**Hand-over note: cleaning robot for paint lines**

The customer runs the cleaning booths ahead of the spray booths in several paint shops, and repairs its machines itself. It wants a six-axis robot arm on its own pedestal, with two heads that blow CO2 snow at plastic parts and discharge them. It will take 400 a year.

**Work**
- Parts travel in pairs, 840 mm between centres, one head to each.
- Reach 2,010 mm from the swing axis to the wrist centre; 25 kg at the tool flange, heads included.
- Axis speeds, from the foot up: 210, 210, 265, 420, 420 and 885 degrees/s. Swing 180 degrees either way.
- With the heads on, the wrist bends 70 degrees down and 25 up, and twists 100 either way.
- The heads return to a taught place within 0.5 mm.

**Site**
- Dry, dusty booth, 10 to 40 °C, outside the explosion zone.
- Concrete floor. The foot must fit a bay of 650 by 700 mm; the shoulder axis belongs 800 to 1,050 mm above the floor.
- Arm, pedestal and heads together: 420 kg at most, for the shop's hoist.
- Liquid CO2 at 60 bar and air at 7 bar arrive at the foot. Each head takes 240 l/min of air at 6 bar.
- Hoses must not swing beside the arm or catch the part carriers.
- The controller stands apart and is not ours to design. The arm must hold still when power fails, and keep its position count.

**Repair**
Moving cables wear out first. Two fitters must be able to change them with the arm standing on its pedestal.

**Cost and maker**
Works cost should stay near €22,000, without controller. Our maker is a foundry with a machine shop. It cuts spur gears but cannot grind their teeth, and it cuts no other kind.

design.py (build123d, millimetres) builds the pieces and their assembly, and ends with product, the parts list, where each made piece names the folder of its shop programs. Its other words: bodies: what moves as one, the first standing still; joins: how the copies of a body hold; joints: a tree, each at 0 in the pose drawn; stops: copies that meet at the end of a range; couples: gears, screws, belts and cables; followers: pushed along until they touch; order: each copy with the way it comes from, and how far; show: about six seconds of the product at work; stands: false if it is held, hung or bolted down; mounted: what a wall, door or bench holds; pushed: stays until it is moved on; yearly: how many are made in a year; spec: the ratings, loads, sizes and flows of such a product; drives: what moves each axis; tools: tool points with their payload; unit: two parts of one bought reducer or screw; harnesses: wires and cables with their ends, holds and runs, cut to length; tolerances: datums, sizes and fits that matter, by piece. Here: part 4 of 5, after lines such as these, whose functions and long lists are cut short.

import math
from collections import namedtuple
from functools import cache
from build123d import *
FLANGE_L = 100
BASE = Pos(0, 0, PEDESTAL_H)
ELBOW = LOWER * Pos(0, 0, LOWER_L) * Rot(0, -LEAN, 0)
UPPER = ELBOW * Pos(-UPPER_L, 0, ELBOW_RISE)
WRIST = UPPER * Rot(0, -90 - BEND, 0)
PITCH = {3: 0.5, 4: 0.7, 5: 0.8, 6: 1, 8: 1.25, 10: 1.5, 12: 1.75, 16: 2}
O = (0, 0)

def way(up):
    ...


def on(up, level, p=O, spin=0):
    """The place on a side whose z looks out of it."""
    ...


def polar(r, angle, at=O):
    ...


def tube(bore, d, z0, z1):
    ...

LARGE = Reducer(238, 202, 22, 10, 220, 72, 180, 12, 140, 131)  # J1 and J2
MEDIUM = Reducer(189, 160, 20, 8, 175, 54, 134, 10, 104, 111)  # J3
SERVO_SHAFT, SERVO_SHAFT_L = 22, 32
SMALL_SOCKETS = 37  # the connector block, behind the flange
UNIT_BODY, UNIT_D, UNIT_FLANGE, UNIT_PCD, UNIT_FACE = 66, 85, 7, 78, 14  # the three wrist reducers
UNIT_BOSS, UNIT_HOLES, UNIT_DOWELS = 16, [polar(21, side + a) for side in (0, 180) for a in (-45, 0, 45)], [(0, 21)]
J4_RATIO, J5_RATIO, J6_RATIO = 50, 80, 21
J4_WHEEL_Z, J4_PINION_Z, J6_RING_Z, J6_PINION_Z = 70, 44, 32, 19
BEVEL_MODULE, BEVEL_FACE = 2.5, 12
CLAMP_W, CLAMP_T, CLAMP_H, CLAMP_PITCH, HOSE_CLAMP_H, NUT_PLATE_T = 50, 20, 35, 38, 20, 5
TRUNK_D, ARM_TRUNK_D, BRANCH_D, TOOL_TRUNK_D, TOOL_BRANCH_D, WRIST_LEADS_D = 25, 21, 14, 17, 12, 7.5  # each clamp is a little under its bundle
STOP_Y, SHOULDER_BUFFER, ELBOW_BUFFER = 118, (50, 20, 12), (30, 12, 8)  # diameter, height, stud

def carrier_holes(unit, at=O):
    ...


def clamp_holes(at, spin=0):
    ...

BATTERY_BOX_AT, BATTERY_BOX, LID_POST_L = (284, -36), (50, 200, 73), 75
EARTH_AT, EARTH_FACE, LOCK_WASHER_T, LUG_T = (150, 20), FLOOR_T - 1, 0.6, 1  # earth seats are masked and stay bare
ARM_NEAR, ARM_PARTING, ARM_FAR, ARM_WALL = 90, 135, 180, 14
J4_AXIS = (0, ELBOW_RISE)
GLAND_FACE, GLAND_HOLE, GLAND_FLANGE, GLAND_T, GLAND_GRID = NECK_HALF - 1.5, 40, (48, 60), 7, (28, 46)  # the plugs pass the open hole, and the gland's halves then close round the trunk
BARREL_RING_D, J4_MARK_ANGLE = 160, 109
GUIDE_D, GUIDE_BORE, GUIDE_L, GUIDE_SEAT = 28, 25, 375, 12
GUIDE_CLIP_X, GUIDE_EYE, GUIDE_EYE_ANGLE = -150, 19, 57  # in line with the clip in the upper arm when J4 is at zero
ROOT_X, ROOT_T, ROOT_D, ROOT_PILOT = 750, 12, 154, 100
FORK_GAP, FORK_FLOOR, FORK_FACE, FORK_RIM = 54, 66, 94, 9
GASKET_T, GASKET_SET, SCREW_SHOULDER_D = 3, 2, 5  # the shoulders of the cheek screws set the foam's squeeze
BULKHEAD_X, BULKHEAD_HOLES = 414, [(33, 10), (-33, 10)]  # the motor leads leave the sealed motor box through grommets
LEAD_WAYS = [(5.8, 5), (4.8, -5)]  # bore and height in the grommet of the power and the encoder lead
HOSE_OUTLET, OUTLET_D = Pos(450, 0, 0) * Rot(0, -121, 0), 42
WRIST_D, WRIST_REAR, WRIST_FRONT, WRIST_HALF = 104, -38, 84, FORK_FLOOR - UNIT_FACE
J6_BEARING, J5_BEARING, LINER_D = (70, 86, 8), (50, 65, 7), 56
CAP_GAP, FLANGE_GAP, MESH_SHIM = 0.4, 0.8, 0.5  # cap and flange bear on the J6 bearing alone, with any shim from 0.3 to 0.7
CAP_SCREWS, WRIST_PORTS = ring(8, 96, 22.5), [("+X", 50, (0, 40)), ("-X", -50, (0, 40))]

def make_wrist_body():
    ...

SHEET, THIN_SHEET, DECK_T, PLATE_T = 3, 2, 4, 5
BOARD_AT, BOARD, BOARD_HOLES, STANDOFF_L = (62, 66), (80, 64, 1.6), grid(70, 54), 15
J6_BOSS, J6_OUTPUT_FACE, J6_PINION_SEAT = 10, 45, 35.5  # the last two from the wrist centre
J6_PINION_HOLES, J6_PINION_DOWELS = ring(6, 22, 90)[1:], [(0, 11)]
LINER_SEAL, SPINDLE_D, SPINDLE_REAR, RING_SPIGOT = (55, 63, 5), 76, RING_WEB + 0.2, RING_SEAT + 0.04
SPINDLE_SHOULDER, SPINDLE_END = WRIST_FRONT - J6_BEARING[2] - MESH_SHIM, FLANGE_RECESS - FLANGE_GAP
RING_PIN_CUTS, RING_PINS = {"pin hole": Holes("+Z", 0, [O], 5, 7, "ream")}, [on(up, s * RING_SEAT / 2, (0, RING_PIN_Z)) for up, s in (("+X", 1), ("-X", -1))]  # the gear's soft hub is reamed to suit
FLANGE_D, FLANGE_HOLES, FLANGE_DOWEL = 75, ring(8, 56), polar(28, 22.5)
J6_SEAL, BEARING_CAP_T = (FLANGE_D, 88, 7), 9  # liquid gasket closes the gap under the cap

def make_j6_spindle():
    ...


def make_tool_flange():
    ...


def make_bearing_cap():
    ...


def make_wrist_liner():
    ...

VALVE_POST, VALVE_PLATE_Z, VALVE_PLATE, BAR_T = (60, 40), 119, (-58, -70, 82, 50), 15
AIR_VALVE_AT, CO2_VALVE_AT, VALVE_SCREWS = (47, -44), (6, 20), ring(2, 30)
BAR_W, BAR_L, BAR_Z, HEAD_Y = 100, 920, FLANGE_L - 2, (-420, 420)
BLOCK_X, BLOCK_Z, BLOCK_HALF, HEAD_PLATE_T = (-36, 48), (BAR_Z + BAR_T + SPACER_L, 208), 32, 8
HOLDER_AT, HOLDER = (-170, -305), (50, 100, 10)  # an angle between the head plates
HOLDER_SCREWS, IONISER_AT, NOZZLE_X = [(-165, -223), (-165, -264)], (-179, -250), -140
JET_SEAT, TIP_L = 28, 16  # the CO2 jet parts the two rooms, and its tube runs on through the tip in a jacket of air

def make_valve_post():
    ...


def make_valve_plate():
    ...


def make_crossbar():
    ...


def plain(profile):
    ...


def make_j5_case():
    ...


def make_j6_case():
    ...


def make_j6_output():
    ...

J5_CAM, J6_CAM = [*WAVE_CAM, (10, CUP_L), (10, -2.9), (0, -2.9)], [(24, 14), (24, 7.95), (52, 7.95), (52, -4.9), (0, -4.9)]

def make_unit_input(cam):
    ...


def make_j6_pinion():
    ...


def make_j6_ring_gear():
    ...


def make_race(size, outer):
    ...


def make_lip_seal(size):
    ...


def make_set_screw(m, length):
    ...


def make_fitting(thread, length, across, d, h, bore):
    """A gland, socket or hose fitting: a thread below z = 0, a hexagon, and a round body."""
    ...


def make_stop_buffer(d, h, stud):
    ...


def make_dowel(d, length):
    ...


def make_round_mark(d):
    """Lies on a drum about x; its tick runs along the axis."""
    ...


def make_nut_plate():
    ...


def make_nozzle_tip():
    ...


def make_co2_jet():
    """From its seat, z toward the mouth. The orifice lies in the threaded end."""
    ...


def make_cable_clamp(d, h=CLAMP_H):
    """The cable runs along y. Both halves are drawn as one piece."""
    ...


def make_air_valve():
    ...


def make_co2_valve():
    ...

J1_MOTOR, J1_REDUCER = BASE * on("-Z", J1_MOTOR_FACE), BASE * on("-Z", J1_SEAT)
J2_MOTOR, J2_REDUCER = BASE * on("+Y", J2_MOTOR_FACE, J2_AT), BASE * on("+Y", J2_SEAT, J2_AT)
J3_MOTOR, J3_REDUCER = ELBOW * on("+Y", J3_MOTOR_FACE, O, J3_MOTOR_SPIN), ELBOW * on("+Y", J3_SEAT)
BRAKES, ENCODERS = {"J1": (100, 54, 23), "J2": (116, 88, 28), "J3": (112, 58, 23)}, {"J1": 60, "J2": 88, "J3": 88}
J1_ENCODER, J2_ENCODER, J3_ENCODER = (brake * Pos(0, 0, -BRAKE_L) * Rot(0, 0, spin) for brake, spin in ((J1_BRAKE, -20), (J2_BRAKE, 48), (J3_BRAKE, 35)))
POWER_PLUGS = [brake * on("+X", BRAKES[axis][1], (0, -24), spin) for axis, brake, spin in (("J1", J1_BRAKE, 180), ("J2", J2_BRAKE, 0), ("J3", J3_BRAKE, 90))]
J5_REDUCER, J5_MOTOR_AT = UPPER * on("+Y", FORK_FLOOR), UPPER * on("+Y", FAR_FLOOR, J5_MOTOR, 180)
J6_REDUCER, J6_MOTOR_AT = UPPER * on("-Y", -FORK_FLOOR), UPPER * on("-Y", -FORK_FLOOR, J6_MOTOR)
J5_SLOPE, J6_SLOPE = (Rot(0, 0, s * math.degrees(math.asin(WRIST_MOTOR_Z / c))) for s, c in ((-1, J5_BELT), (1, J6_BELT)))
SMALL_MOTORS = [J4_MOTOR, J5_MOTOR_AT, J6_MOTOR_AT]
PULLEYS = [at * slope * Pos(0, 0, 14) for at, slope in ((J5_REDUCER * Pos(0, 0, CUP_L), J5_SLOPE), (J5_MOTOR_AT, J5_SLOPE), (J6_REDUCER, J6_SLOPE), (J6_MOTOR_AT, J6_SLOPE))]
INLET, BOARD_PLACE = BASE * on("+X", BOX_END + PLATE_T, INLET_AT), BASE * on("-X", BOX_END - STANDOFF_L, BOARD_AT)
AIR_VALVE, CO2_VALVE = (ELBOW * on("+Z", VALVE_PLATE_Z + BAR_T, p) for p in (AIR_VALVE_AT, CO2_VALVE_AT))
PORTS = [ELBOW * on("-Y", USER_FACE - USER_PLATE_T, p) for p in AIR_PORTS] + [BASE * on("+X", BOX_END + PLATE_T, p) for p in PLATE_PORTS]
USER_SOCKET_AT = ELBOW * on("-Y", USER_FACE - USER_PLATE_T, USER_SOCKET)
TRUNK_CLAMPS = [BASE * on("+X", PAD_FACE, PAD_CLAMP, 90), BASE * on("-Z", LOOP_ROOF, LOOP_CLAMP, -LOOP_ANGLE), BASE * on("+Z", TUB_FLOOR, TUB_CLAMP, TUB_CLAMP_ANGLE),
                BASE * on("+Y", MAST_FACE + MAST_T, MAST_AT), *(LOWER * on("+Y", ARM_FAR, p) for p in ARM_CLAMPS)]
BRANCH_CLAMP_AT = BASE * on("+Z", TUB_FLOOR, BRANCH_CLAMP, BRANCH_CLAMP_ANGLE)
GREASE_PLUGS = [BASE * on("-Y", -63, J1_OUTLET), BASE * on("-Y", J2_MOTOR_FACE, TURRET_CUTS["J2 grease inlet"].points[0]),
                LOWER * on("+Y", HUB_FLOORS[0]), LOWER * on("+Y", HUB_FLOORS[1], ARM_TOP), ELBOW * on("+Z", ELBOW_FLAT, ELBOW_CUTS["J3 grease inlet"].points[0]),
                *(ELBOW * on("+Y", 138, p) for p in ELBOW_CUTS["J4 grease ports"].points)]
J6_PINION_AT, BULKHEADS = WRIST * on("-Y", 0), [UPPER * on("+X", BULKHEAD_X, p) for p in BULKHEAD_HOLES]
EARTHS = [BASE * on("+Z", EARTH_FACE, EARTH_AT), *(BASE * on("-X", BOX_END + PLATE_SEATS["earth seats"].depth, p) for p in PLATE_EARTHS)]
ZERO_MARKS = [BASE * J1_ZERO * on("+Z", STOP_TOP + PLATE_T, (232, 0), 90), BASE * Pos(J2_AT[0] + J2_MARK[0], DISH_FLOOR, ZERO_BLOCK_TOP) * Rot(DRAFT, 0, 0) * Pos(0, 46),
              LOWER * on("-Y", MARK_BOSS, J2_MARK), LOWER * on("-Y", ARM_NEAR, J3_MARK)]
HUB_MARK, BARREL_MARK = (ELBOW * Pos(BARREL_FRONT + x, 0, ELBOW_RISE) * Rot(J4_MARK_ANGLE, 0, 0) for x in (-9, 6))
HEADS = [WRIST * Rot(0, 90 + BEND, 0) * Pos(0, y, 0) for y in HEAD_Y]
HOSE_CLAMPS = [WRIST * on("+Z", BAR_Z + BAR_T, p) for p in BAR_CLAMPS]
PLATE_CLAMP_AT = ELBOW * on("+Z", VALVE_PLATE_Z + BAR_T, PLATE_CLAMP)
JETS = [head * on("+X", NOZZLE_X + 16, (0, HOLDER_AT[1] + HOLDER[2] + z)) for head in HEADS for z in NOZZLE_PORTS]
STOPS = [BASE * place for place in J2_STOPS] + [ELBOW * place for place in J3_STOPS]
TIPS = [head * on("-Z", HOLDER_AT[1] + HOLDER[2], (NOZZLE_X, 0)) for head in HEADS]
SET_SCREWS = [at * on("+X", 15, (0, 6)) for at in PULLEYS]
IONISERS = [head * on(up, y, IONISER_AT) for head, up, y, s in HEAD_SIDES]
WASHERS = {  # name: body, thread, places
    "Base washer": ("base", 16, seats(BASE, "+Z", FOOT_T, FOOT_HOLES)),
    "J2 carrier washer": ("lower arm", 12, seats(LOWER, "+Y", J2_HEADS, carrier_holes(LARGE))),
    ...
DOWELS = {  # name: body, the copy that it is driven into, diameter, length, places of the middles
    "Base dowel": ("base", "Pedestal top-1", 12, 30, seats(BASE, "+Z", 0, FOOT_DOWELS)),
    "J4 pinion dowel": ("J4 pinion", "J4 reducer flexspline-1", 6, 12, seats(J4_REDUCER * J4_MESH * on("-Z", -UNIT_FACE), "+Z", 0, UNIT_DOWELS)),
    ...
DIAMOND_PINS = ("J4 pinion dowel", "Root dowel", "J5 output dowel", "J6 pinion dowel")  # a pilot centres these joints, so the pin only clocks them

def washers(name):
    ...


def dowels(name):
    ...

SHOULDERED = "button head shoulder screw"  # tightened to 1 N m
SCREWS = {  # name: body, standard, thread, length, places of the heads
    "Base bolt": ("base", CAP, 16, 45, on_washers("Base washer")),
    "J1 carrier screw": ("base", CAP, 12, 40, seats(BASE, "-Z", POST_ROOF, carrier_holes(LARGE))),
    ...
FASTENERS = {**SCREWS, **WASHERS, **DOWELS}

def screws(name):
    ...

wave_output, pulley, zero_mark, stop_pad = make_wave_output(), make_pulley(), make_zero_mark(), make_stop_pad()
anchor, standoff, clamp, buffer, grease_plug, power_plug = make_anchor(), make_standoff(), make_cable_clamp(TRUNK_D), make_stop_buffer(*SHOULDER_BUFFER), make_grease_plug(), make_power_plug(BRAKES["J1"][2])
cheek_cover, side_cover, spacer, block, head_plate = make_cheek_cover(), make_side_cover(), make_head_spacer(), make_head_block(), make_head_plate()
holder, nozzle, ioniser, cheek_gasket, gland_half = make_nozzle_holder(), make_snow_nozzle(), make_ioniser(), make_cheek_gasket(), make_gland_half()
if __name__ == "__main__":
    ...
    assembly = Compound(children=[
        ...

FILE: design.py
        J5_REDUCER * make_j5_case(),  # J5 reducer case-1
        WRIST * on("+Y", FORK_FLOOR) * wave_output,  # J5 reducer flexspline-1
        J5_REDUCER * J5_SLOPE * make_unit_input(J5_CAM),  # J5 wave generator-1
        J6_REDUCER * make_j6_case(),  # J6 reducer case-1
        WRIST * on("-Y", -FORK_FLOOR) * make_j6_output(),  # J6 reducer output-1
        J6_REDUCER * J6_SLOPE * make_unit_input(J6_CAM),  # J6 reducer input-1
        WRIST * make_wrist_body(),  # Wrist body-1
        WRIST * on("+Y", -WRIST_HALF) * make_race(J5_BEARING, True),  # J5 bearing outer ring-1
        WRIST * on("+Y", -WRIST_HALF) * make_race(J5_BEARING, False),  # J5 bearing inner ring-1
        J6_PINION_AT * make_j6_pinion(),  # J6 pinion-1
        J6_PINION_AT * Pos(0, 0, J6_OUTPUT_FACE - MESH_SHIM) * plain(tube(28, 40, 0, MESH_SHIM)),  # Pinion shim-1
        WRIST * make_j6_ring_gear(),  # J6 ring gear-1
        WRIST * Pos(0, 0, SPINDLE_REAR) * make_lip_seal(LINER_SEAL),  # Liner seal-1
        WRIST * make_wrist_liner(),  # Wrist liner-1
        WRIST * make_j6_spindle(),  # J6 spindle-1
        WRIST * Pos(0, 0, SPINDLE_SHOULDER) * plain(tube(J6_BEARING[0] + 0.2, SPINDLE_D, 0, MESH_SHIM)),  # Mesh shim-1
        *[WRIST * on(*port) * Pos(0, 0, -0.5) * make_set_screw(6, 6) for port in WRIST_PORTS],  # Wrist grease plug, thread seal
        WRIST * Pos(0, 0, WRIST_FRONT - J6_BEARING[2]) * make_race(J6_BEARING, True),  # J6 bearing outer ring-1
        WRIST * Pos(0, 0, WRIST_FRONT - J6_BEARING[2]) * make_race(J6_BEARING, False),  # J6 bearing inner ring-1
        WRIST * Pos(0, 0, WRIST_FRONT) * make_bearing_cap(),  # Bearing cap-1
        WRIST * Pos(0, 0, WRIST_FRONT + 2) * make_lip_seal(J6_SEAL),  # J6 seal-1
        WRIST * make_tool_flange(),  # Tool flange-1
        WRIST * Pos(*FLANGE_DOWEL, FLANGE_L - 5) * make_dowel(4, 12),  # Tool dowel-1
        WRIST * Pos(0, 0, BAR_Z) * make_crossbar(),  # Crossbar-1
        *[WRIST * Pos(0, y, BAR_Z + BAR_T) * spacer for y in HEAD_Y],  # Head spacer
        *[WRIST * Pos(0, y, 0) * block for y in HEAD_Y],  # Head block
        *[head * on("-Y", y) * head_plate for head in HEADS for y in (-BLOCK_HALF, BLOCK_HALF + HEAD_PLATE_T)],  # Head plate
        *[head * holder for head in HEADS],  # Nozzle holder
        *[head * Pos(NOZZLE_X, 0, HOLDER_AT[1] + HOLDER[2]) * nozzle for head in HEADS],  # Snow nozzle
        *[at * Pos(0, 0, -JET_SEAT) * make_co2_jet() for at in TIPS],  # CO2 jet
        *[at * make_fitting(10, 7, 13, 10, 20, 2) for at in JETS[1::2]],  # CO2 fitting
        *[at * make_fitting(10, 7, 13, 12.5, 20, 6) for at in JETS[::2]],  # Hose fitting
        *[at * make_nozzle_tip() for at in TIPS],  # Nozzle tip
        *[at * ioniser for at in IONISERS],  # Ioniser
        ELBOW * make_valve_post(),  # Valve post-1
        ELBOW * Pos(0, 0, VALVE_PLATE_Z) * make_valve_plate(),  # Valve plate-1
        AIR_VALVE * make_air_valve(),  # Air valve-1
        CO2_VALVE * make_co2_valve(),  # CO2 valve-1
        *[at * buffer for at in STOPS[:2]],  # Stop buffer
        *[at * make_stop_buffer(*ELBOW_BUFFER) for at in STOPS[2:]],  # Elbow buffer
        *[at * zero_mark for at in ZERO_MARKS],  # Zero mark
        HUB_MARK * make_round_mark(ROOT_D),  # Hub zero mark-1
        BARREL_MARK * make_round_mark(BARREL_RING_D),  # Barrel zero mark-1
        *[at * clamp for at in TRUNK_CLAMPS[:3]],  # Cable clamp
        TRUNK_CLAMPS[1] * Pos(0, 0, CLAMP_H) * make_nut_plate(),  # Clamp nut plate-1
        *[at * make_cable_clamp(ARM_TRUNK_D) for at in TRUNK_CLAMPS[3:]],  # Arm clamp
        BRANCH_CLAMP_AT * make_cable_clamp(BRANCH_D),  # Branch clamp-1
        PLATE_CLAMP_AT * make_cable_clamp(TOOL_TRUNK_D),  # Tool clamp-1
        *[at * make_cable_clamp(TOOL_BRANCH_D, HOSE_CLAMP_H) for at in HOSE_CLAMPS],  # Hose clamp
        *[at * grease_plug for at in GREASE_PLUGS],  # Grease plug
        *washers("Base washer"),  # Base washer
        *washers("J2 carrier washer"),  # J2 carrier washer
        *washers("J3 carrier washer"),  # J3 carrier washer
        *washers("Root washer"),  # Root washer
        *washers("J5 output washer"),  # J5 output washer
        *dowels("Base dowel"),  # Base dowel
        *dowels("J4 pinion dowel"),  # J4 pinion dowel
        *dowels("Root dowel"),  # Root dowel
        *dowels("J5 output dowel"),  # J5 output dowel
        *dowels("J6 pinion dowel"),  # J6 pinion dowel
        *dowels("Ring gear pin"),  # Ring gear pin
        *dowels("Flange dowel"),  # Flange dowel
        *screws("Stop cover screw"),  # Stop cover screw
        *screws("Zero block screw"),  # Zero block screw
        *screws("Deck accessory screw"),  # Deck accessory screw
        *screws("Horn screw"),  # Horn screw
        *screws("Base bolt"),  # Base bolt
        *screws("J1 carrier screw"),  # J1 carrier screw
        *screws("Base clamp screw"),  # Base clamp screw
        *screws("Earth screw"),  # Earth screw
        *screws("Connector plate screw"),  # Connector plate screw
        *screws("Inlet screw"),  # Inlet screw
        *screws("Standoff screw"),  # Standoff screw
        *screws("Board screw"),  # Board screw
        *screws("Battery screw"),  # Battery screw
        *screws("Lid screw"),  # Lid screw
        *screws("J1 case screw"),  # J1 case screw
        *screws("J2 case screw"),  # J2 case screw
        *screws("Motor base screw"),  # Motor base screw
        *screws("J1 motor screw"),  # J1 motor screw
        *screws("J2 motor screw"),  # J2 motor screw
        *screws("Loop clamp screw"),  # Loop clamp screw
        *screws("Tub clamp screw"),  # Tub clamp screw
        *screws("Mast screw"),  # Mast screw
        *screws("Mast clamp screw"),  # Mast clamp screw
        *screws("Deck screw, thread lock"),  # Deck screw, thread lock
        *screws("Hood screw"),  # Hood screw
        *screws("Guard screw, thread lock"),  # Guard screw, thread lock
        *screws("J1 gear screw"),  # J1 gear screw
        *screws("J2 gear screw"),  # J2 gear screw
        *screws("J3 gear screw"),  # J3 gear screw
        *screws("J2 carrier screw"),  # J2 carrier screw
        *screws("J3 carrier screw"),  # J3 carrier screw
        *screws("Hub cover screw"),  # Hub cover screw
        *screws("Arm clamp screw"),  # Arm clamp screw
        *screws("J3 case screw"),  # J3 case screw
        *screws("J3 motor screw"),  # J3 motor screw
        *screws("J4 bearing screw"),  # J4 bearing screw
        *screws("J4 drive screw"),  # J4 drive screw
        *screws("J4 motor screw"),  # J4 motor screw
        *screws("Motor cover screw"),  # Motor cover screw
        *screws("Rear cap screw"),  # Rear cap screw
        *screws("Gland screw, thread lock"),  # Gland screw, thread lock
        *screws("Lead clip screw, thread lock"),  # Lead clip screw, thread lock
        *screws("User plate screw"),  # User plate screw
        *screws("Post screw"),  # Post screw
        *screws("Valve screw"),  # Valve screw
        *screws("Tool clamp screw"),  # Tool clamp screw
        *screws("J4 pinion screw"),  # J4 pinion screw
        *screws("J4 hub screw"),  # J4 hub screw
        *screws("Root screw"),  # Root screw
        *screws("J5 reducer screw"),  # J5 reducer screw
        *screws("J6 reducer screw"),  # J6 reducer screw
        *screws("J5 motor screw"),  # J5 motor screw
        *screws("J6 motor screw"),  # J6 motor screw
        *screws("J5 plate screw"),  # J5 plate screw
        *screws("J6 plate screw"),  # J6 plate screw
        *screws("Far cheek screw"),  # Far cheek screw
        *screws("Near cheek screw"),  # Near cheek screw
        *screws("Far side screw"),  # Far side screw
        *screws("Near side screw"),  # Near side screw
        *screws("J5 output screw"),  # J5 output screw
        *screws("Bearing cap screw"),  # Bearing cap screw
        *screws("J6 pinion screw"),  # J6 pinion screw
        *screws("Flange screw"),  # Flange screw
        *screws("Crossbar screw"),  # Crossbar screw
        *screws("Hose clamp screw"),  # Hose clamp screw
        *screws("Spacer screw"),  # Spacer screw
        *screws("Head screw"),  # Head screw
        *screws("Ioniser screw, thread lock"),  # Ioniser screw, thread lock
        *screws("Nozzle screw"),  # Nozzle screw
        *screws("Nozzle earth screw"),  # Nozzle earth screw
    ])


# ---------------------------------------------------------------- pieces
BLUE, IRON, CAST, ALLOY, SHEET_ALLOY, STEEL, GEAR_STEEL = "#3a5fae paint", "ductile iron", "aluminium A356", "aluminium 6061-T6", "aluminium 5052-H32", "mild steel S235", "alloy steel 42CrMo4"
MADE = {
    (STEEL, "#b4b8b0 paint"): ["Pedestal foot", "Pedestal column", "Pedestal top"],
    (IRON, BLUE): ["Base", "Turret"],
    (CAST, BLUE): ["Motor base", "Cable hood", "Lower arm", "Elbow housing", "Motor cover", "Upper arm", "Wrist body"],
    (STEEL, BLUE): ["Connector plate", "Battery lid", "Deck", "Cable guard", "Cable mast", "User plate"],
    (SHEET_ALLOY, BLUE): ["Shoulder cover", "Elbow cover", "Rear cap", "Cheek cover", "Side cover"],
    (ALLOY, BLUE): ["Battery box", "J4 hub"],
    (GEAR_STEEL, BLUE): ["Bearing cap"],
    (GEAR_STEEL, "bright steel"): ["J4 wheel", "J4 pinion", "J4 eccentric bush", "J6 spindle", "Tool flange"],
    (STEEL, "zinc steel"): ["Motor plate"],
    (ALLOY, "aluminium"): ["J4 adapter", "Guide tube", "Wrist liner", "Valve post", "Valve plate", "Crossbar", "Head spacer", "Head block", "Head plate", "Nozzle holder"],
    (ALLOY, "dark grey anodised aluminium"): ["Snow nozzle"],
    ("foam", "black rubber"): ["Lid gasket", "Cheek gasket"],
    (GEAR_STEEL, "blackened steel"): ["Stop slider"],
    (STEEL, "black paint"): ["Stop cover"],
}


def bought(name, material, finish, grams, threads=()):
    return {"bought": name, "material": material, "finish": finish, "grams": grams, **({"threads": list(threads)} if threads else {})}


def thread(points, d, z0, z1, pitch=0, male=False):
    return [{"male": male, "d": d, "pitch": pitch or PITCH[d], "from": [*p, z0], "to": [*p, z1]} for p in points]


def bought_screw(standard, m, length):
    if standard != SHOULDERED:
        return {"bought": f"{standard} M{m}x{length}", "finish": "blackened steel"}
    grip = THIN_SHEET + GASKET_SET
    return bought(f"{standard} M{m}, {length} under the head, shoulder {SCREW_SHOULDER_D} x {grip}, with thread lock patch", "alloy steel", "blackened steel", 1.5, thread([O], m, -grip, -length, male=True))


def main_drive(axis, motor, stator_grams, rotor_grams, unit, torque, reducer_grams):
    reducer = f"cycloidal reducer {unit.d}, {unit.ratio} to 1, {torque} N m, with main bearings, seal and input gear"
    motor = f"AC servo motor 200 V {motor}, with 24 V brake and absolute encoder"
    return {
        f"{axis} motor stator": bought(motor, "steel", "black paint", stator_grams),
        f"{axis} motor rotor": bought(motor, "steel", "bright steel", rotor_grams, thread([O], 6, SERVO_SHAFT_L, SERVO_SHAFT_L - 18)),
        f"{axis} motor brake": bought(motor, "steel", "black paint", 1900, [{"male": True, "d": BRAKES[axis][2], "pitch": 1, "from": [BRAKES[axis][1], 0, -24], "to": [BRAKES[axis][1] + 9, 0, -24]}]),
        f"{axis} motor encoder": bought(motor, "aluminium", "black paint", 300),
        f"{axis} reducer case": bought(reducer, "alloy steel", "blackened steel", 0.3 * reducer_grams),
        f"{axis} reducer carrier": bought(reducer, "alloy steel", "bright steel", 0.7 * reducer_grams, thread(carrier_holes(unit), unit.out_m, unit.face, unit.face - 22)),
        f"{axis} input gear": bought(reducer, "alloy steel", "bright steel", 160 if axis == "J2" else 280),
    }


WRIST_MOTOR = "AC servo motor 200 V 400 W, 1.27 N m, 6000 rpm, with 24 V brake and absolute encoder"
J4_UNIT = f"strain wave reducer, size 25 cup in a case 85 x 48, {J4_RATIO} to 1, 39 N m, peak 98, with crossed roller bearing"
J5_UNIT = f"strain wave reducer, size 25 cup in a case 85 x 48, {J5_RATIO} to 1, 63 N m, peak 137, with crossed roller bearing"
J6_UNIT = f"cycloidal reducer 84, {J6_RATIO} to 1, 25 N m, with output bearing"
INLET_SET = "heavy-duty modular connector, size 16B, 250 V: 3 x 40 A, 8 x 16 A, 17 x 10 A, 25 x 4 A, in a frame with leading earth contact, with bulkhead housing and hood"
BEVEL = f"module {BEVEL_MODULE}, face {BEVEL_FACE}, case-hardened, ground and lapped with its mate"
PORT_THREAD = thread([O], 10, 0, -7, 1, True)  # all are fitted with thread sealant
PIECES = {
    **{name: {"folder": name.lower().replace(" ", "_"), "material": material, "finish": finish} for (material, finish), names in MADE.items() for name in names},
    "Encoder board": {"folder": "encoder_board", "material": "FR4", "finish": "green plastic"},
    **{name: bought_screw(standard, m, length) for name, (_, standard, m, length, _) in SCREWS.items()},

    **{name: {"bought": f"ISO7089 M{m}", "finish": "zinc steel"} for name, (_, m, _) in WASHERS.items()},
    **{name: bought(f"diamond pin {d} x {length}, hardened and ground", "alloy steel", "bright steel", round(0.005 * d * d * length, 1)) if name in DIAMOND_PINS else {"bought": f"ISO2338 {d}x{length}"}
       for name, (_, _, d, length, _) in DOWELS.items()},
    **main_drive("J1", "1.5 kW, 7.2 N m, 5000 rpm", 3600, 1700, LARGE, 1600, 19000),
    **main_drive("J2", "2.9 kW, 14 N m, 5000 rpm", 5600, 2700, LARGE, 1600, 19000),
    **main_drive("J3", "1.5 kW, 7.2 N m, 5000 rpm", 3600, 1700, MEDIUM, 784, 9300),
    "Wrist motor stator": bought(WRIST_MOTOR, "steel", "black paint", 1150),
    "Wrist motor rotor": bought(WRIST_MOTOR, "steel", "bright steel", 450),
    "Wrist motor encoder": bought(WRIST_MOTOR, "PBT-GF30", "black plastic", 80),
    "J4 reducer case": bought(J4_UNIT, "alloy steel", "grey steel", 720),
    "J4 reducer flexspline": bought(J4_UNIT, "alloy steel", "bright steel", 320, thread(UNIT_HOLES, 6, -UNIT_FACE, 10 - UNIT_FACE)),
    "J4 wave generator": bought(J4_UNIT, "alloy steel", "bright steel", 200),
    "J5 reducer case": bought(J5_UNIT, "alloy steel", "grey steel", 720),
    "J5 reducer flexspline": bought(J5_UNIT, "alloy steel", "bright steel", 320, thread(UNIT_HOLES, 6, -UNIT_FACE, 10 - UNIT_FACE)),
    "J5 wave generator": bought(J5_UNIT, "alloy steel", "bright steel", 230),
    "J6 reducer case": bought(J6_UNIT, "alloy steel", "grey steel", 420),
    "J6 reducer output": bought(J6_UNIT, "alloy steel", "bright steel", 310, thread(J6_PINION_HOLES, 4, J6_OUTPUT_FACE - FORK_FLOOR, J6_OUTPUT_FACE - FORK_FLOOR + 9)),
    "J6 reducer input": bought(J6_UNIT, "alloy steel", "bright steel", 230),
    "J6 pinion": bought(f"bevel pinion, {J6_PINION_Z} teeth, {BEVEL}", "case-hardening steel 16MnCr5", "bright steel", 125),
    "J6 ring gear": bought(f"bevel gear, {J6_RING_Z} teeth, {BEVEL}, with a soft hub", "case-hardening steel 16MnCr5", "bright steel", 390),
    **{f"J4 bearing {side} ring": bought("bolted crossed roller bearing 57 x 140 x 26, sealed, static 64 kN", "bearing steel", "bright steel", grams) for side, grams in (("outer", 1450), ("inner", 900))},
    **{f"J5 bearing {side} ring": bought("thin section ball bearing 50 x 65 x 7, sealed, 6.1 kN", "bearing steel", "bright steel", 26) for side in ("outer", "inner")},
    **{f"J6 bearing {side} ring": bought("crossed roller bearing 70 x 86 x 8, 10 kN", "bearing steel", "bright steel", 50) for side in ("outer", "inner")},
    "J4 seal": bought("rotary shaft seal 55 x 68 x 8", "rubber NBR", "black rubber", 16),
    "J6 seal": bought("rotary shaft seal 75 x 88 x 7", "rubber NBR", "black rubber", 18),
    "Liner seal": bought("rotary shaft seal 55 x 63 x 5", "rubber NBR", "black rubber", 6),
    "Motor O ring": bought("O-ring 106 x 2", "rubber NBR", "black rubber", 1.3),
    "Large case O ring": bought("O-ring 198 x 2", "rubber NBR", "black rubber", 2.4),
    "Small case O ring": bought("O-ring 156 x 2", "rubber NBR", "black rubber", 1.9),
    "Carrier O ring": bought("O-ring 36 x 2", "rubber NBR", "black rubber", 0.5),
    "Motor base O ring": bought("O-ring 168 x 2", "rubber NBR", "black rubber", 2.1),
    "Wrist reducer O ring": bought("O-ring 62 x 2", "rubber NBR", "black rubber", 0.8),
    "Mesh shim": bought("shim ring 70 x 76, picked from 0.3 to 0.7 in steps of 0.01", "stainless steel 304", "stainless steel", 2.6),
    "Pinion shim": bought("shim ring 28 x 40, picked from 0.3 to 0.7 in steps of 0.01", "stainless steel 304", "stainless steel", 2.5),
    "Pulley": bought("timing pulley HTD 5M, 24 teeth, 9 mm belt, bore 14, keyway, tapped M4", "aluminium", "aluminium", 28, [{"male": False, "d": 4, "pitch": 0.7, "from": [18, 0, 6], "to": [9, 0, 6]}]),
    "Pulley set screw, thread lock": {"bought": "ISO4026 M4x6", "finish": "blackened steel"},
    "Wrist grease plug, thread seal": {"bought": "ISO4026 M6x6", "finish": "blackened steel"},
    "J5 belt": {**bought("timing belt HTD 5M, 9 wide, endless, 590 long, 118 teeth", "rubber", "black rubber", 18), "flexible": True},
    "J6 belt": {**bought("timing belt HTD 5M, 9 wide, endless, 750 long, 150 teeth", "rubber", "black rubber", 23), "flexible": True},
    "Floor anchor": bought("bonded floor anchor M16 with nut and washer", "steel", "zinc steel", 130),
    "Inlet housing": bought(INLET_SET, "aluminium", "#b9b6ac paint", 170),
    "Inlet insert": bought(INLET_SET, "PC V0", "grey plastic", 130),
    "Inlet hood": bought(INLET_SET, "aluminium", "#b9b6ac paint", 520),
    "Standoff": bought("hexagon standoff M3 x 15, tapped through", "brass", "nickel", 2.5, thread([O], 3, 0, STANDOFF_L)),
    "Backup battery": bought("encoder backup pack, primary lithium 3.6 V, with lead and lugs", "ABS", "white plastic", 80),
    "Power plug": bought("angled motor plug M23, 6-pin, 28 A 630 V", "zinc", "black paint", 130, thread([O], 23, 0, 11, 1)),
    "J2 power plug": bought("angled motor plug M28, 6-pin, 45 A 630 V, for 6 mm2", "zinc", "black paint", 170, thread([O], 28, 0, 11, 1)),
    "Battery socket": bought("panel socket M16x1.5 with two 2-pin headers and leads", "PA6-GF30", "black plastic", 9, thread([O], 16, 0, -9, 1.5, True)),
    "User socket": bought("circular panel socket M20, 8-pin, with cap", "PA6-GF30", "black plastic", 35, thread([O], 20, 0, -9, 1.5, True)),
    "Air port": bought("bulkhead air fitting M10x1 for 6 mm hose", "brass", BLUE, 22, PORT_THREAD),
    "Process air port": bought("bulkhead air fitting M14x1.5 for 10 mm hose", "brass", "nickel", 32, thread([O], 14, 0, -7, 1.5, True)),
    "Hose fitting": bought("hose fitting M10x1 for 8 mm hose, with non-return valve, 100 bar", "stainless steel 316", "stainless steel", 19, PORT_THREAD),
    "CO2 port": bought("bulkhead compression fitting M10x1 for 4 mm hose, 100 bar", "stainless steel 316", "stainless steel", 18, PORT_THREAD),
    "CO2 fitting": bought("compression fitting M10x1 for 4 mm hose, 100 bar", "stainless steel 316", "stainless steel", 17, PORT_THREAD),
    "CO2 jet": bought("capillary jet M5 with 0.3 mm orifice and tube 1.6 x 0.8, 100 bar", "stainless steel 316", "stainless steel", 3, thread([O], 5, 0, -6, male=True)),
    "Nozzle tip": bought("jet nozzle M10x1, throat 2.5", "stainless steel 316", "stainless steel", 16, PORT_THREAD),
    "Grease nipple": bought("bulkhead grease nipple M10x1 for 6 mm hose", "steel", "zinc steel", 14, PORT_THREAD),
    "Grease elbow": bought("swivel elbow M10x1 for 6 mm grease hose", "brass", "nickel", 34, PORT_THREAD),
    "Cable gland": bought(f"half of a split flange gland for a hole of {GLAND_HOLE}, bore {ARM_TRUNK_D}, with moulded-on seal", "PA6-GF30", "black plastic", 23),
    "Lead clip": bought("cushioned P-clip DIN3016, 8 x 12, for M5", "steel", "zinc steel", 6),
    "Guide clip": bought(f"double clip for a tube of {GUIDE_D} and a cable of {WRIST_LEADS_D}, 14 wide", "PA6", "black plastic", 5),
    "Grommet": bought("slit cable grommet 24, bore 9", "rubber EPDM", "black rubber", 6),
    "Lead grommet": bought("slit cable grommet 24, for cables of 6 and 5", "rubber EPDM", "black rubber", 7),
    "Grease plug": bought("screw plug DIN908 M10x1 with sealing ring", "steel", "zinc steel", 7, thread([O], 10, 0, -8, 1, True)),
    "Cable clamp": bought(f"cable clamp block {TRUNK_D}, two halves", "PP", "black plastic", 20),
    "Clamp nut plate": bought("cover plate for a clamp block, tapped 2 x M5", "steel", "zinc steel", 37, thread(clamp_holes(O), 5, 0, NUT_PLATE_T)),
    "Arm clamp": bought(f"cable clamp block {ARM_TRUNK_D}, two halves", "PP", "black plastic", 23),
    "Branch clamp": bought(f"cable clamp block {BRANCH_D}, two halves", "PP", "black plastic", 27),
    "Tool clamp": bought(f"cable clamp block {TOOL_TRUNK_D}, two halves", "PP", "black plastic", 25),
    "Hose clamp": bought(f"cable clamp block {TOOL_BRANCH_D}, low, two halves", "PP", "light grey plastic", 15),
    "Glide liner": bought("self-adhesive polyamide glide film 0.5, cut to fit", "PA6", "white plastic", 78),
    "Outlet sleeve": bought("sleeve grommet 42, bore 32, 46 long", "rubber EPDM", "black rubber", 32),
    "Large core cap": bought(f"snap-in hole plug 62 for a wall of {ARM_WALL}, flat head 70", "LDPE", "black plastic", 11),
    "Small core cap": bought(f"snap-in hole plug 48 for a wall of {ARM_WALL}, flat head 56", "LDPE", "black plastic", 8),
    "Earth lock washer": bought("serrated lock washer DIN6798 A 5.3", "spring steel", "zinc steel", 0.3),
    **{name: bought(f"urethane buffer {d} x {h}, 95 Shore A, on a steel plate with stud M8", "TPU", "black rubber", grams, thread([O], 8, 0, -stud, male=True))
       for name, (d, h, stud), grams in (("Stop buffer", SHOULDER_BUFFER, 80), ("Elbow buffer", ELBOW_BUFFER, 23))},
    "Stop pad": bought("urethane buffer block 32 x 20 x 14, 95 Shore A", "TPU", "black rubber", 10),
    "Zero mark": bought("self-adhesive index plate 11 x 24, with engraved tick", "aluminium", "aluminium", 0.4),
    **{name: bought(f"self-adhesive index plate 24 x 11, with engraved tick, for diameter {d}", "aluminium", "aluminium", 0.4) for name, d in (("Hub zero mark", ROOT_D), ("Barrel zero mark", BARREL_RING_D))},
    "Lid post": bought("male-female hexagon standoff M5 x 75 + 8", "steel", "zinc steel", 32, thread([O], 5, 0, -8, male=True) + thread([O], 5, LID_POST_L, LID_POST_L - 12)),
    "Zero pin": {"bought": "ISO2338 10x40", "finish": BLUE},
    "Tool dowel": {"bought": "ISO2338 4x12"},
    "Ioniser": bought("ioniser bar 160, 24 V 3 W, with earthed case and bracket and an earth lead", "aluminium", "aluminium", 160),
    "Air valve": bought("air valve block, two outlets, 1200 l/min, 24 V 2 W, with two sockets that pass on 24 V and earth", "aluminium", "#c9c9c4 paint", 320, thread(VALVE_SCREWS, 5, 0, 13)),
    "CO2 valve": bought("solenoid valve for liquid CO2, two outlets, 80 bar, 24 V 10 W", "stainless steel 316", "black paint", 700, thread(VALVE_SCREWS, 5, 0, 13)),
}


def each(name, *numbers):
    return [f"{name}-{k}" for k in numbers or range(1, len(FASTENERS[name][-1]) + 1)]


def ones(*names):
    return [f"{name}-1" for name in names]


def motor_case(axis):
    return ones(f"{axis} motor stator", f"{axis} motor brake", f"{axis} motor encoder")


BODIES = {
    "base": ones("Base"),
    "J1 stop": ones("Stop slider"),
    "turret": ones("Turret", "Motor base", "Motor base O ring", "Deck", "Cable hood", "Cable guard", "Cable mast", "J1 reducer case", "J2 reducer case", "Branch clamp", "Clamp nut plate", "Power plug", "J2 power plug") + motor_case("J1") + motor_case("J2")
    + each("Motor O ring", 1, 2) + each("Large case O ring", 1, 2) + each("Stop buffer", 1, 2) + each("Cable clamp", 2, 3) + each("Grease plug", 1, 2) + ["Arm clamp-1", "Zero mark-2"],
    "lower arm": ones("Lower arm", "J2 reducer carrier", "J3 reducer carrier", "Large core cap", "Small core cap", "Shoulder cover", "Elbow cover")
    + each("Carrier O ring", 2, 3) + each("Arm clamp", 2, 3) + each("Grease plug", 3, 4) + each("Zero mark", 3, 4),
    "elbow": ones("Elbow housing", "J3 reducer case", "Small case O ring", "User plate", "User socket", "Cable gland", "Grommet", "Rear cap", "Guide tube", "Guide clip", "Motor cover", "J4 seal", "J4 bearing outer ring", "J4 reducer case", "J4 adapter",
                  "Wrist motor stator", "Wrist motor encoder", "Valve post", "Valve plate", "Air valve", "CO2 valve", "Tool clamp", "J4 eccentric bush", "Barrel zero mark")
    + motor_case("J3") + ["Power plug-2", "Motor O ring-3", "Wrist reducer O ring-1", "Cable gland-2"] + each("Elbow buffer", 1, 2) + each("Air port", 1, 2) + each("Grease plug", 5, 6, 7),
    "upper arm": ones("Upper arm", "J4 hub", "J4 wheel", "J4 bearing inner ring", "Zero pin", "J5 reducer case", "J6 reducer case", "J5 belt", "J6 belt", "Outlet sleeve", "Lead clip", "Hub zero mark") + each("Cheek cover", 1, 2) + each("Side cover", 1, 2)
    + each("Cheek gasket", 1, 2) + each("Lead grommet", 1, 2) + each("Motor plate", 1, 2) + each("Wrist motor stator", 2, 3) + each("Wrist motor encoder", 2, 3) + each("Wrist reducer O ring", 2, 3),
    "wrist": ones("Wrist body", "J5 reducer flexspline", "J5 bearing outer ring", "J6 bearing outer ring", "Wrist liner", "Bearing cap", "J6 seal") + each("Wrist grease plug, thread seal", 1, 2),
    "flange": ones("Tool flange", "J6 spindle", "J6 ring gear", "Liner seal", "Mesh shim", "J6 bearing inner ring", "Tool dowel", "Crossbar") + [c for name in ("Head spacer", "Head block", "Nozzle holder", "Snow nozzle", "Nozzle tip", "CO2 jet", "CO2 fitting", "Hose fitting") for c in each(name, 1, 2)]
    + [c for name in ("Head plate", "Ioniser", "Hose clamp") for c in each(name, 1, 2, 3, 4)] + each("Earth lock washer", 4, 5),
    **{f"{axis} rotor": ones(f"{axis} motor rotor", f"{axis} input gear") for axis in ("J1", "J2", "J3")},
    "J4 pinion": ones("J4 pinion", "J4 reducer flexspline"),
    "J4 rotor": ones("Wrist motor rotor", "J4 wave generator"),
    "J5 input": ["J5 wave generator-1", "Pulley-1", "Pulley set screw, thread lock-1"],
    "J5 rotor": ["Wrist motor rotor-2", "Pulley-2", "Pulley set screw, thread lock-2"],
    "J6 pinion": ones("J6 pinion", "Pinion shim", "J6 reducer output", "J5 bearing inner ring"),
    "J6 input": ["J6 reducer input-1", "Pulley-3", "Pulley set screw, thread lock-3"],
    "J6 rotor": ["Wrist motor rotor-3", "Pulley-4", "Pulley set screw, thread lock-4"],
}
for fastener, (its_body, *_) in FASTENERS.items():
    BODIES[its_body] += each(fastener)


# ---------------------------------------------------------------- joints and order of assembly
def point(frame, *xyz):
    return [round(v, 3) for v in (frame * Pos(*xyz)).position]


def heading(frame, *xyz):
    return [round(v, 6) for v in ((frame * Pos(*xyz)).position - frame.position).normalized()]


def hinge(name, parent, child, frame, up="+Z", limits=None, now=0):
    return {"name": name, "type": "hinge", "on": parent, "moves": child, "at": point(frame, 0, 0, 0), "axis": heading(frame, *way(up)), **({"range": [a - now for a in limits]} if limits else {})}


def put(copies, frame, up, travel):
    return {"put": [copies] if isinstance(copies, str) else copies, "from": heading(frame, *way(up)), "travel": travel}


def drive_in(name, *numbers):
    *_, length, places = SCREWS[name]
    return put(each(name, *numbers), places[numbers[0] - 1 if numbers else 0], "+Z", length + 4)


def set_in(name):
    return put(each(name), FASTENERS[name][-1][0], "+Z", 30)


def group(name, first, *steps):
    return {"group": name, "steps": [{"put": [first] if isinstance(first, str) else first}, *steps]}


def motor_group(k, frame):
    return group(f"J{k} motor", motor_case(f"J{k}") + ones(f"J{k} motor rotor"), put(f"Motor O ring-{k}", frame, "+Z", 40), put(f"J{k} input gear-1", frame, "+Z", 40), drive_in(f"J{k} gear screw"))


def reducer_steps(k, frame, seal):
    return [group(f"J{k} reducer", ones(f"J{k} reducer case", f"J{k} reducer carrier"), put(seal, frame, "-Z", 20), put(f"Carrier O ring-{k}", frame, "+Z", 20)),
            put(f"@J{k} reducer", frame, "+Z", 200), drive_in(f"J{k} case screw")]


def wrist_drive(axis, output, shaft, pin, *steps):
    """The reducer's maker presses the pin into the bare output, on an anvil, before it closes the unit."""
    return {"group": f"{axis} drive", "steps": [group(f"{axis} output", f"{axis} {output}-1", set_in(pin)), {"put": [f"@{axis} output", *ones(f"{axis} reducer case", f"{axis} {shaft}")]}, *steps]}


def wrist_motor(k):
    return [f"Wrist motor {part}-{k}" for part in ("stator", "rotor", "encoder")]


def pulley_steps(k):
    return [put(f"Pulley-{k}", PULLEYS[k - 1], "+Z", 30), put(f"Pulley set screw, thread lock-{k}", SET_SCREWS[k - 1], "+Z", 14)]


def belt_drive_steps(axis, k, frame):
    return [group(f"{axis} motor", wrist_motor(k + 1), put(f"Motor plate-{k}", frame, "+Z", 40), drive_in(f"{axis} motor screw"), *pulley_steps(2 * k)),
            put(f"@{axis} motor", frame, "+Z", 170), *pulley_steps(2 * k - 1), drive_in(f"{axis} plate screw"),
            {"put": [f"{axis} belt-1"], "in_place": "wound"}]  # the endless belt slides on together with the reducer's pulley, and the motor is then drawn back


def head_steps(k):
    sides = [step for n, up in ((2 * k - 1, "-Y"), (2 * k, "+Y")) for step in (
        put(f"Head plate-{n}", UPPER, up, 30), drive_in("Head screw", *range(6 * n - 5, 6 * n + 1)),
        put(f"Ioniser-{n}", UPPER, up, 40), drive_in("Ioniser screw, thread lock", *range(3 * n - 2, 3 * n + 1)))]
    return [group(f"head {k}", f"Snow nozzle-{k}", put(f"CO2 jet-{k}", UPPER, "-Z", 50), put(f"Nozzle tip-{k}", UPPER, "-Z", 30), put(f"Nozzle holder-{k}", UPPER, "-Z", 120),
                  drive_in("Nozzle screw", 2 * k - 1, 2 * k), put([f"CO2 fitting-{k}", f"Hose fitting-{k}"], UPPER, "+X", 30),
                  put(f"Earth lock washer-{len(EARTHS) + k}", UPPER, "+Z", 20), drive_in("Nozzle earth screw", k),
                  sides[0], put(f"Head block-{k}", UPPER, "+Y", 80), *sides[1:]),
            put(f"Head spacer-{k}", WRIST, "+Z", 30), put(f"@head {k}", WRIST, "+Z", 30), drive_in("Spacer screw", *range(3 * k - 2, 3 * k + 1))]


PLUG_COPIES = ["Power plug-1", "J2 power plug-1", "Power plug-2"]
# The trunk is drawn in through the connector opening and up the riser. Its turret clamp is screwed from the tub; turning the turret then rolls
# the loop round the post, and the base clamp is screwed through the opening. It comes out the same way, with the robot standing.
# The earth lugs go under their screws as these are driven
ORDER = [
    {"put": ones("Pedestal foot")}, put("Pedestal column-1", BASE, "+Z", 50), put("Pedestal top-1", BASE, "+Z", 50), put(each("Floor anchor", 1, 2, 3, 4), BASE, "+Z", 50),
    group("swing", "Base-1", put("Glide liner-1", BASE, "+Z", 170), put("Earth lock washer-1", BASE, "+Z", 170), drive_in("Earth screw", 1),
          put(["Stop slider-1", *each("Stop pad", 1, 2)], BASE, "+Z", 50), put("Stop cover-1", BASE, "+Z", 50), drive_in("Stop cover screw"), put("Zero mark-1", BASE, "+Z", 30),
          group("turret", "Turret-1",
                group("motor base", "Motor base-1", put("Motor base O ring-1", BASE, "+Z", 90), put("Grease plug-1", BASE, "-Y", 20),
                      motor_group(1, J1_MOTOR), put("@J1 motor", BASE, "+Z", 120), drive_in("J1 motor screw")),  # on the bench, as the cheek overhangs the motor
                put("@motor base", BASE, "-Z", 290), drive_in("Motor base screw"), *reducer_steps(1, J1_REDUCER, "Large case O ring-1")),
          put("@turret", BASE, "+Z", 120), drive_in("J1 carrier screw"), put("Grease elbow-1", BASE, "-Z", 100)),
    set_in("Base dowel"), put("@swing", BASE, "+Z", 50), *({"put": each("Base washer", k, k + 1), "path": [[0, 0, 5], [0, y, 0]]} for k, y in ((1, -90), (3, 90))), drive_in("Base bolt"),
    *reducer_steps(2, J2_REDUCER, "Large case O ring-2"), motor_group(2, J2_MOTOR), put("@J2 motor", BASE, "-Y", 200), drive_in("J2 motor screw"), put("Grease plug-2", BASE, "-Y", 30),
    *(put(f"Stop buffer-{k}", STOPS[k - 1], "+Z", 16) for k in (1, 2)),
    put("Lower arm-1", BASE, "+Y", 150), set_in("J2 carrier washer"), drive_in("J2 carrier screw"), put(ones("Large core cap", "Small core cap") + each("Zero mark", 3, 4), BASE, "-Y", 20),
    put("Zero mark-2", BASE, "+Z", 20), drive_in("Zero block screw"), drive_in("Horn screw"),
    group("elbow", "Elbow housing-1", put("Grommet-1", BASE, "-Y", 50), *reducer_steps(3, J3_REDUCER, "Small case O ring-1"), motor_group(3, J3_MOTOR), put("@J3 motor", BASE, "-Y", 150), drive_in("J3 motor screw"),
          *(put(f"Elbow buffer-{k}", STOPS[k + 1], "+Z", 16) for k in (1, 2)), put("Grease plug-5", ELBOW, "+Z", 30), put(each("Grease plug", 6, 7), BASE, "+Y", 20),
          put("J4 seal-1", ELBOW, "-X", 100),
          group("roll bearing", "J4 wheel-1", put(ones("J4 bearing outer ring", "J4 bearing inner ring"), ELBOW, "-X", 20)),
          put("@roll bearing", ELBOW, "-X", 110), drive_in("J4 bearing screw"), put("J4 hub-1", ELBOW, "-X", 30), drive_in("J4 hub screw"), put("Zero pin-1", ELBOW, "+Z", 30),
          set_in("Root dowel"), put(ones("Hub zero mark", "Barrel zero mark"), HUB_MARK, "+Z", 20),
          wrist_drive("J4", "reducer flexspline", "wave generator", "J4 pinion dowel", put("Wrist reducer O ring-1", ELBOW, "-X", 20), put("J4 eccentric bush-1", ELBOW, "-X", 30),
                      put("J4 pinion-1", ELBOW, "-X", 20), drive_in("J4 pinion screw")),
          put("@J4 drive", ELBOW, "+X", 160), put("J4 adapter-1", ELBOW, "+X", 130), drive_in("J4 drive screw"), put(wrist_motor(1), ELBOW, "+X", 130), drive_in("J4 motor screw")),
    put("@elbow", BASE, "-Y", 100), set_in("J3 carrier washer"), drive_in("J3 carrier screw"), put(each("Grease plug", 3, 4), BASE, "+Y", 70), put(ones("Shoulder cover", "Elbow cover"), BASE, "+Y", 20), drive_in("Hub cover screw"),
    put("Upper arm-1", ELBOW, "-X", 30), *({"put": each(name, *range(k, k + 4)), "path": [[-34, 0, 0], [0, y, 0]]} for name in ("Root washer", "Root screw") for k, y in ((1, 90), (5, -90))),
    put("Wrist body-1", UPPER, "-X", 140), wrist_drive("J5", "reducer flexspline", "wave generator", "J5 output dowel", put("Wrist reducer O ring-2", BASE, "-Y", 20)),
    put("@J5 drive", BASE, "+Y", 80), drive_in("J5 reducer screw"), put(each("J5 output washer"), BASE, "-Y", 160), put(each("J5 output screw"), BASE, "-Y", 160),
    wrist_drive("J6", "reducer output", "reducer input", "J6 pinion dowel", put("Wrist reducer O ring-3", BASE, "+Y", 30),
                put(ones("J5 bearing outer ring", "J5 bearing inner ring"), BASE, "+Y", 30), put("Pinion shim-1", BASE, "+Y", 20), put("J6 pinion-1", BASE, "+Y", 20), drive_in("J6 pinion screw")),
    put("@J6 drive", BASE, "-Y", 80), drive_in("J6 reducer screw"), put("Wrist liner-1", WRIST, "-Z", 100),
    group("spindle", "J6 spindle-1", put("Liner seal-1", WRIST, "-Z", 20), put("J6 ring gear-1", WRIST, "-Z", 30), *(put(f"Ring gear pin-{k}", WRIST * at, "+Z", 20) for k, at in enumerate(RING_PINS, 1)),
          set_in("Flange dowel"), put("Mesh shim-1", WRIST, "+Z", 20), put(ones("J6 bearing outer ring", "J6 bearing inner ring"), WRIST, "+Z", 20), put("Tool flange-1", WRIST, "+Z", 20), drive_in("Flange screw")),
    put("@spindle", WRIST, "+Z", 90), group("cap", "Bearing cap-1", put("J6 seal-1", WRIST, "+Z", 20)), put("@cap", WRIST, "+Z", 30), drive_in("Bearing cap screw"),
    *(put(f"Wrist grease plug, thread seal-{k}", WRIST, port[0], 10) for k, port in enumerate(WRIST_PORTS, 1)),
    *belt_drive_steps("J5", 1, J5_MOTOR_AT), *belt_drive_steps("J6", 2, J6_MOTOR_AT), put("Outlet sleeve-1", UPPER * HOSE_OUTLET, "+Z", 70),
    *({"put": [f"Lead grommet-{k}"], "path": [[34, 0, 0], [0, 0, -z], [0, 2 * y, 0]]} for k, (y, z) in enumerate(BULKHEAD_HOLES, 1)),
    put("Cable mast-1", BASE, "+Y", 40), drive_in("Mast screw"),
    *(put(plug, at, "+Z", 20) for plug, at in zip(PLUG_COPIES, POWER_PLUGS)),
    *({"put": [copy], "path": [[0, 0, -drop], [220, 0, 0]]} for copy, drop in (("Cable clamp-2", 88), ("Clamp nut plate-1", 60))), put("Cable clamp-1", BASE, "+X", 200),
    put(["Cable clamp-3", "Branch clamp-1"], BASE, "+Z", 90), put(each("Arm clamp", 1, 2, 3), BASE, "+Y", 40),
    put(each("Loop clamp screw"), BASE, "+Z", 150), put(each("Base clamp screw"), BASE, "+X", 200), put(each("Tub clamp screw"), BASE, "+Z", 150), drive_in("Mast clamp screw"), drive_in("Arm clamp screw"),
    *(put(half, BASE, "+Y", 110) for half in each("Cable gland", 1, 2)), put(each("Gland screw, thread lock"), BASE, "+Y", 110),
    put("Lead clip-1", BASE, "-Y", 90), put(each("Lead clip screw, thread lock"), BASE, "-Y", 90),
    put(ones("Battery socket", "Backup battery"), BASE, "+Z", 40), drive_in("Battery screw"),
    group("connector plate", "Connector plate-1", put(ones("Inlet housing", "Inlet insert", "Inlet hood"), BASE, "+X", 30), drive_in("Inlet screw"), put(each("Air port", 3, 4) + ones("Process air port", "CO2 port", "Grease nipple"), BASE, "+X", 20),
          put(each("Earth lock washer", 2, 3), BASE, "-X", 20), drive_in("Earth screw", 2, 3),
          put(each("Standoff", 1, 2, 3, 4), BASE, "-X", 20), drive_in("Standoff screw"), put("Encoder board-1", BASE, "-X", 20), drive_in("Board screw")),
    put("@connector plate", BASE, "+X", 50), drive_in("Connector plate screw"), put(each("Lid post", 1, 2), BASE, "+Z", 20),
    put("Battery box-1", BASE, "+Z", 90), put("Lid gasket-1", BASE, "+Z", 20), put("Battery lid-1", BASE, "+Z", 20), drive_in("Lid screw"),
    group("deck", "Deck-1", put("Cable hood-1", BASE, "+Z", 20), drive_in("Hood screw"), drive_in("Deck accessory screw"), put("Cable guard-1", BASE, "-Z", 20), drive_in("Guard screw, thread lock")), put("@deck", BASE, "+Z", 80), drive_in("Deck screw, thread lock"),
    group("user plate", "User plate-1", put(["User socket-1", *each("Air port", 1, 2)], BASE, "-Y", 20)), put("@user plate", BASE, "-Y", 50), drive_in("User plate screw"),
    put("Motor cover-1", ELBOW, "+X", 170), drive_in("Motor cover screw"),
    group("hose guide", "Rear cap-1", put("Guide tube-1", ELBOW, "-X", 20), put("Guide clip-1", ELBOW, "-X", GUIDE_L)),
    put("@hose guide", ELBOW, "+X", GUIDE_L + 10), drive_in("Rear cap screw"),  # the wrist leads are drawn out and clipped on before the tube is pushed home
    put("Cheek gasket-1", BASE, "-Y", 20), put(["Cheek cover-1", "Side cover-1"], BASE, "-Y", 50), drive_in("Near cheek screw"), drive_in("Near side screw"),
    put("Cheek gasket-2", BASE, "+Y", 20), put(["Cheek cover-2", "Side cover-2"], BASE, "+Y", 50), drive_in("Far cheek screw"), drive_in("Far side screw"),
    put("Valve post-1", ELBOW, "+Z", 40), group("valves", "Valve plate-1", put(ones("Air valve", "CO2 valve"), ELBOW, "+Z", 20), drive_in("Valve screw")), put("@valves", ELBOW, "+X", 200), drive_in("Post screw"),
    put("Tool clamp-1", ELBOW, "+Z", 40), drive_in("Tool clamp screw"),
    put("Tool dowel-1", WRIST, "+Z", 20), put("Crossbar-1", WRIST, "+Z", 30), drive_in("Crossbar screw"), *head_steps(1), *head_steps(2),
    put(each("Hose clamp", 1, 2, 3, 4), WRIST, "+Z", 30), drive_in("Hose clamp screw"),
]

# ---------------------------------------------------------------- electrics and hoses
# The controller's cabinet is left out. It holds the supply (three-phase, 2 kVA), six inverters, the brake outputs and the stop circuit,
# whose two channels (stop buttons, booth door, enabling switch) cut the inverters, drop the brakes and close the CO2 valve.
#   Motors, 200 V:  J2 21 A (55 A peak) on AWG10 and 40 A contacts; J1 and J3 11 A (30 A peak) on AWG14 and 16 A contacts;
#                   J4 to J6 2.5 A (8 A peak) on AWG22 and 10 A contacts
#   Earth:          from the leading contact of the inlet's frame, which bonds housing and hood, to plate, base, each motor and the screens;
#                   through the air valve's sockets to the ionisers, and from these by a lead to each nozzle. The tool's joint faces are masked, and bond its frame
#   Brakes, 24 V:   J1 to J3 0.8 A, J4 to J6 0.3 A; one output and one pair for each
#   Encoders, 5 V:  0.12 A each, fused on the encoder board; three twisted pairs in an earthed screen for each; 3.6 V from the battery keeps their count.
#                   J5 and J6, whose leads twist with J4, have a thin screened data pair and loose fine wires instead
#   User, 24 V:     CO2 valve 0.42 A, air valve 0.1 A, ionisers 0.5 A, and a pair to the elbow's socket
#   Process air:    2 x 240 l/min; 7 bar at the base leave 6 at the heads
ENCODER_CORES = [("+5V", "red", 0.12), ("0V", "black", 0.12), ("D{}+", "blue", 0.01), ("D{}-", "white", 0.01), ("BAT", "orange", 0.001), ("0V", "grey", 0.001), ("PE", "clear", 0)]  # the last drains the screen
MOTOR_CORES = [("J{}_U", "red"), ("J{}_V", "white"), ("J{}_W", "blue"), ("PE", "green-yellow"), ("J{}_BRAKE+", "yellow"), ("J{}_BRAKE-", "black")]
MOTOR_FEEDS = [(11, 14, 4), (21, 10, 1), (11, 14, 7), (2.5, 22, 12), (2.5, 22, 15), (2.5, 22, 18)]  # amps, AWG, first pin of the inlet
USER_PIN, BRAKE_PIN, DATA_PIN, SCREEN_PIN = 21, 29, 41, 53
USER_LINES = [("CO2", "co2", 1, 0.42), ("AIR", "air", 1, 0.1), ("ION", "air", 3, 0.5), ("USER", "user", 1, 1)]
PORT_COPIES = each("Air port", 1, 2, 3, 4) + ones("Process air port", "CO2 port")
LEADS = {"m": "power lead", "e": "encoder lead"}
MAIN_AIR_HOSE, HEAD_AIR_HOSE = {"kind": "black PU hose 10x7", "d": 10}, {"kind": "black PU hose 8x5.5", "d": 8}
ENCODER_CABLE = {"kind": "6x0.14 screened robot cable, twisted pairs, with drain wire", "d": 5}
DATA_PAIR = {"kind": "2x0.14 screened torsion robot cable, one twisted pair, with drain wire", "d": 2.6}
AIR_HOSE, CO2_HOSE = {"kind": "black PU hose 6x4", "d": 6}, {"kind": "black aramid-reinforced microbore hose 4x2, 100 bar", "d": 4}


def end(copy, by, frame, at, out, **more):
    return {"on": copy, "by": by, "at": point(frame, *at), "out": heading(frame, *way(out)), **more}


def hold(frame, at, along, **by):
    return {**by, "at": point(frame, *at), "along": heading(frame, *along)}


def lead(frame, *points):
    return [point(frame, *p) for p in points]


def run(cover, *via):
    return {"via": list(via), "cover": cover}


def round_guide(angle):
    """Where the wrist leads lie on the guide tube, by their angle from the line of their clips."""
    return polar(GUIDE_EYE, GUIDE_EYE_ANGLE + angle, J4_AXIS)


def motor_cores(k):
    """Net, colour, AWG and amps for each pin of a motor's plug."""
    amps, awg, _ = MOTOR_FEEDS[k - 1]
    return [(net.format(k), colour, *size) for (net, colour), size in zip(MOTOR_CORES, 3 * [(awg, amps)] + [(awg, 0)] + 2 * [(22, 0.8 if k < 4 else 0.3)])]


def motor_wires(k):
    sources = [*(f"inlet.{MOTOR_FEEDS[k - 1][2] + n}" for n in range(3)), "earths.1", *(f"inlet.{BRAKE_PIN + 2 * k - 2 + n}" for n in range(2))]
    return [[net, source, f"m{k}.{pin}", f"AWG{awg} flex PTFE 600 V {colour}", amps] for pin, (source, (net, colour, awg, amps)) in enumerate(zip(sources, motor_cores(k)), 1)]


def encoder_cable(k, source, to, first=0):
    return {**ENCODER_CABLE, "from": source, "to": to, "cores": [[net.format(k), str(first + pin), str(pin), colour, amps] for pin, (net, colour, amps) in enumerate(ENCODER_CORES, 1)]}


def wrist_encoder_cores(k, screened):
    """Net, pin at the board, pin at the plug, colour and amps: of the data pair with its screen, or of the loose wires."""
    return [[net.format(k), str((k - 3) * len(ENCODER_CORES) + pin), str(pin), colour, amps] for pin, (net, colour, amps) in enumerate(ENCODER_CORES, 1) if net.startswith(("D", "PE")) == screened]


def ioniser_cable(source, to, amps):
    cores = (("ION+", "brown", amps), ("ION-", "blue", amps), ("PE", "green-yellow", 0))
    return {"kind": "black 3x0.25 robot cable", "d": 4, "from": source, "to": to, "cores": [[net, str(pin), str(pin), *rest] for pin, (net, *rest) in enumerate(cores, 1)]}


def earth_lug(k, out):
    return end(f"Earth screw-{k}", "ring M5", EARTHS[k - 1], (0, 0, LOCK_WASHER_T), out, row=heading(EARTHS[k - 1], 0, 0, 1))


def motor_sockets(k, out):
    at = SMALL_MOTORS[k - 4]
    return {f"{kind}{k}": end(f"Wrist motor stator-{k - 3}", plug, at, (14 * way(out).X, -37, z - SMALL_SOCKETS), out, row=heading(at, 0, 0, 1)) for kind, plug, z in (("m", "Micro-Fit 2x3", 7), ("e", "JST GH 7", -7))}


def couplings(k, out):
    """The sealed plug pairs of J5 or J6, behind a side cover."""
    return [{"by": plug, "at": point(UPPER, 490, math.copysign(30, BULKHEAD_HOLES[k - 5][0]), z), "out": heading(UPPER, *way(out)), "body": "upper arm", "keyed": "axis tag"} for plug, z in (("M12 power 6", 17), ("M12 8", -3))]


def motor_leads(k, out, lengths, *via):
    """Plugged onto the motor before this goes into the arm."""
    power = {"kind": "6x0.34 robot cable 600 V", "d": 6, "from": "plug", "to": "motor", "cores": [[net, str(pin), str(pin), colour, amps] for pin, (net, colour, _, amps) in enumerate(motor_cores(k), 1)]}
    grommet = f"Lead grommet-{k - 4}"
    return [{
        "name": f"J{k} {LEADS[kind]}", "after": f"Motor plate-{k - 4}",
        "ends": {"motor": motor_sockets(k, out)[f"{kind}{k}"], "plug": {**plug, "mates": f"Arm.{kind}{k}"}},
        "holds": {"wall": hold(BULKHEADS[k - 5], (0, y, -5), (0, 0, 1), by=grommet, after=grommet)},
        "runs": [["motor", length, *lead(UPPER, *via), "wall", tail, "plug"]],
        "cables": [cable],
    } for kind, plug, (_, y), length, tail, cable in zip(LEADS, couplings(k, "-X"), LEAD_WAYS, lengths, (36, 44), (power, encoder_cable(k, "plug", "motor")))]


ARM_HARNESS = {
    "name": "Arm", "after": "Arm clamp-3",
    "ends": {
        "inlet": end("Inlet housing-1", "heavy-duty 54", INLET, (0, 0, -10), "-Z", drawn="Inlet insert-1", amps=40, mm2=6),
        "earth": earth_lug(2, "+Y"), "earths": {"by": "splice", "at": point(BASE, 255, -80, 70), "along": heading(BASE, -0.85, 0.5, 0)},
        **{name: {"board": "Encoder board-1", "ref": ref} for name, ref in (("board in", "J1"), ("board turret", "J2"), ("board arm", "J5"))},
        **{f"port{k}": end(PORT_COPIES[k - 1], "fitting", at, (0, 0, -7), "-Z") for k, at in enumerate(PORTS[:6], 1)},
        **{f"m{k}": end(f"J{k} motor brake-1", "M23 6", at, (40, 0, 24), "+X", drawn=PLUG_COPIES[k - 1], fitted_in_place=True, **({"amps": 45, "mm2": 6} if k == 2 else {})) for k, at in enumerate(POWER_PLUGS, 1)},
        **{f"e{k}": end(f"J{k} motor encoder-1", "M12 8", at, (ENCODERS[f"J{k}"] / 2 + 3, 0, -18), "+X", keyed="axis tag", **({"exit": heading(at, 0, 0, 1)} if k == 3 else {}))
           for k, at in enumerate((J1_ENCODER, J2_ENCODER, J3_ENCODER), 1)},
        **motor_sockets(4, "+X"),
        **{f"{kind}{k}": {**plug, "mates": f"J{k} {LEADS[kind]}.plug"} for k in (5, 6) for plug, kind in zip(couplings(k, "+X"), LEADS)},
        "user": end("User socket-1", "JST XH 2", USER_SOCKET_AT, (0, 0, -9), "-Z"),
        "air": end("Air valve-1", "M8 5", AIR_VALVE, (-25, -8, 30), "-X"), "air in": end("Air valve-1", "fitting", AIR_VALVE, (-25, 8, 14), "-X"),
        "co2": end("CO2 valve-1", "M8 3", CO2_VALVE, (-30, 0, 54), "-X"), "co2 in": end("CO2 valve-1", "fitting", CO2_VALVE, (-28, 0, 18), "-X"),
    },
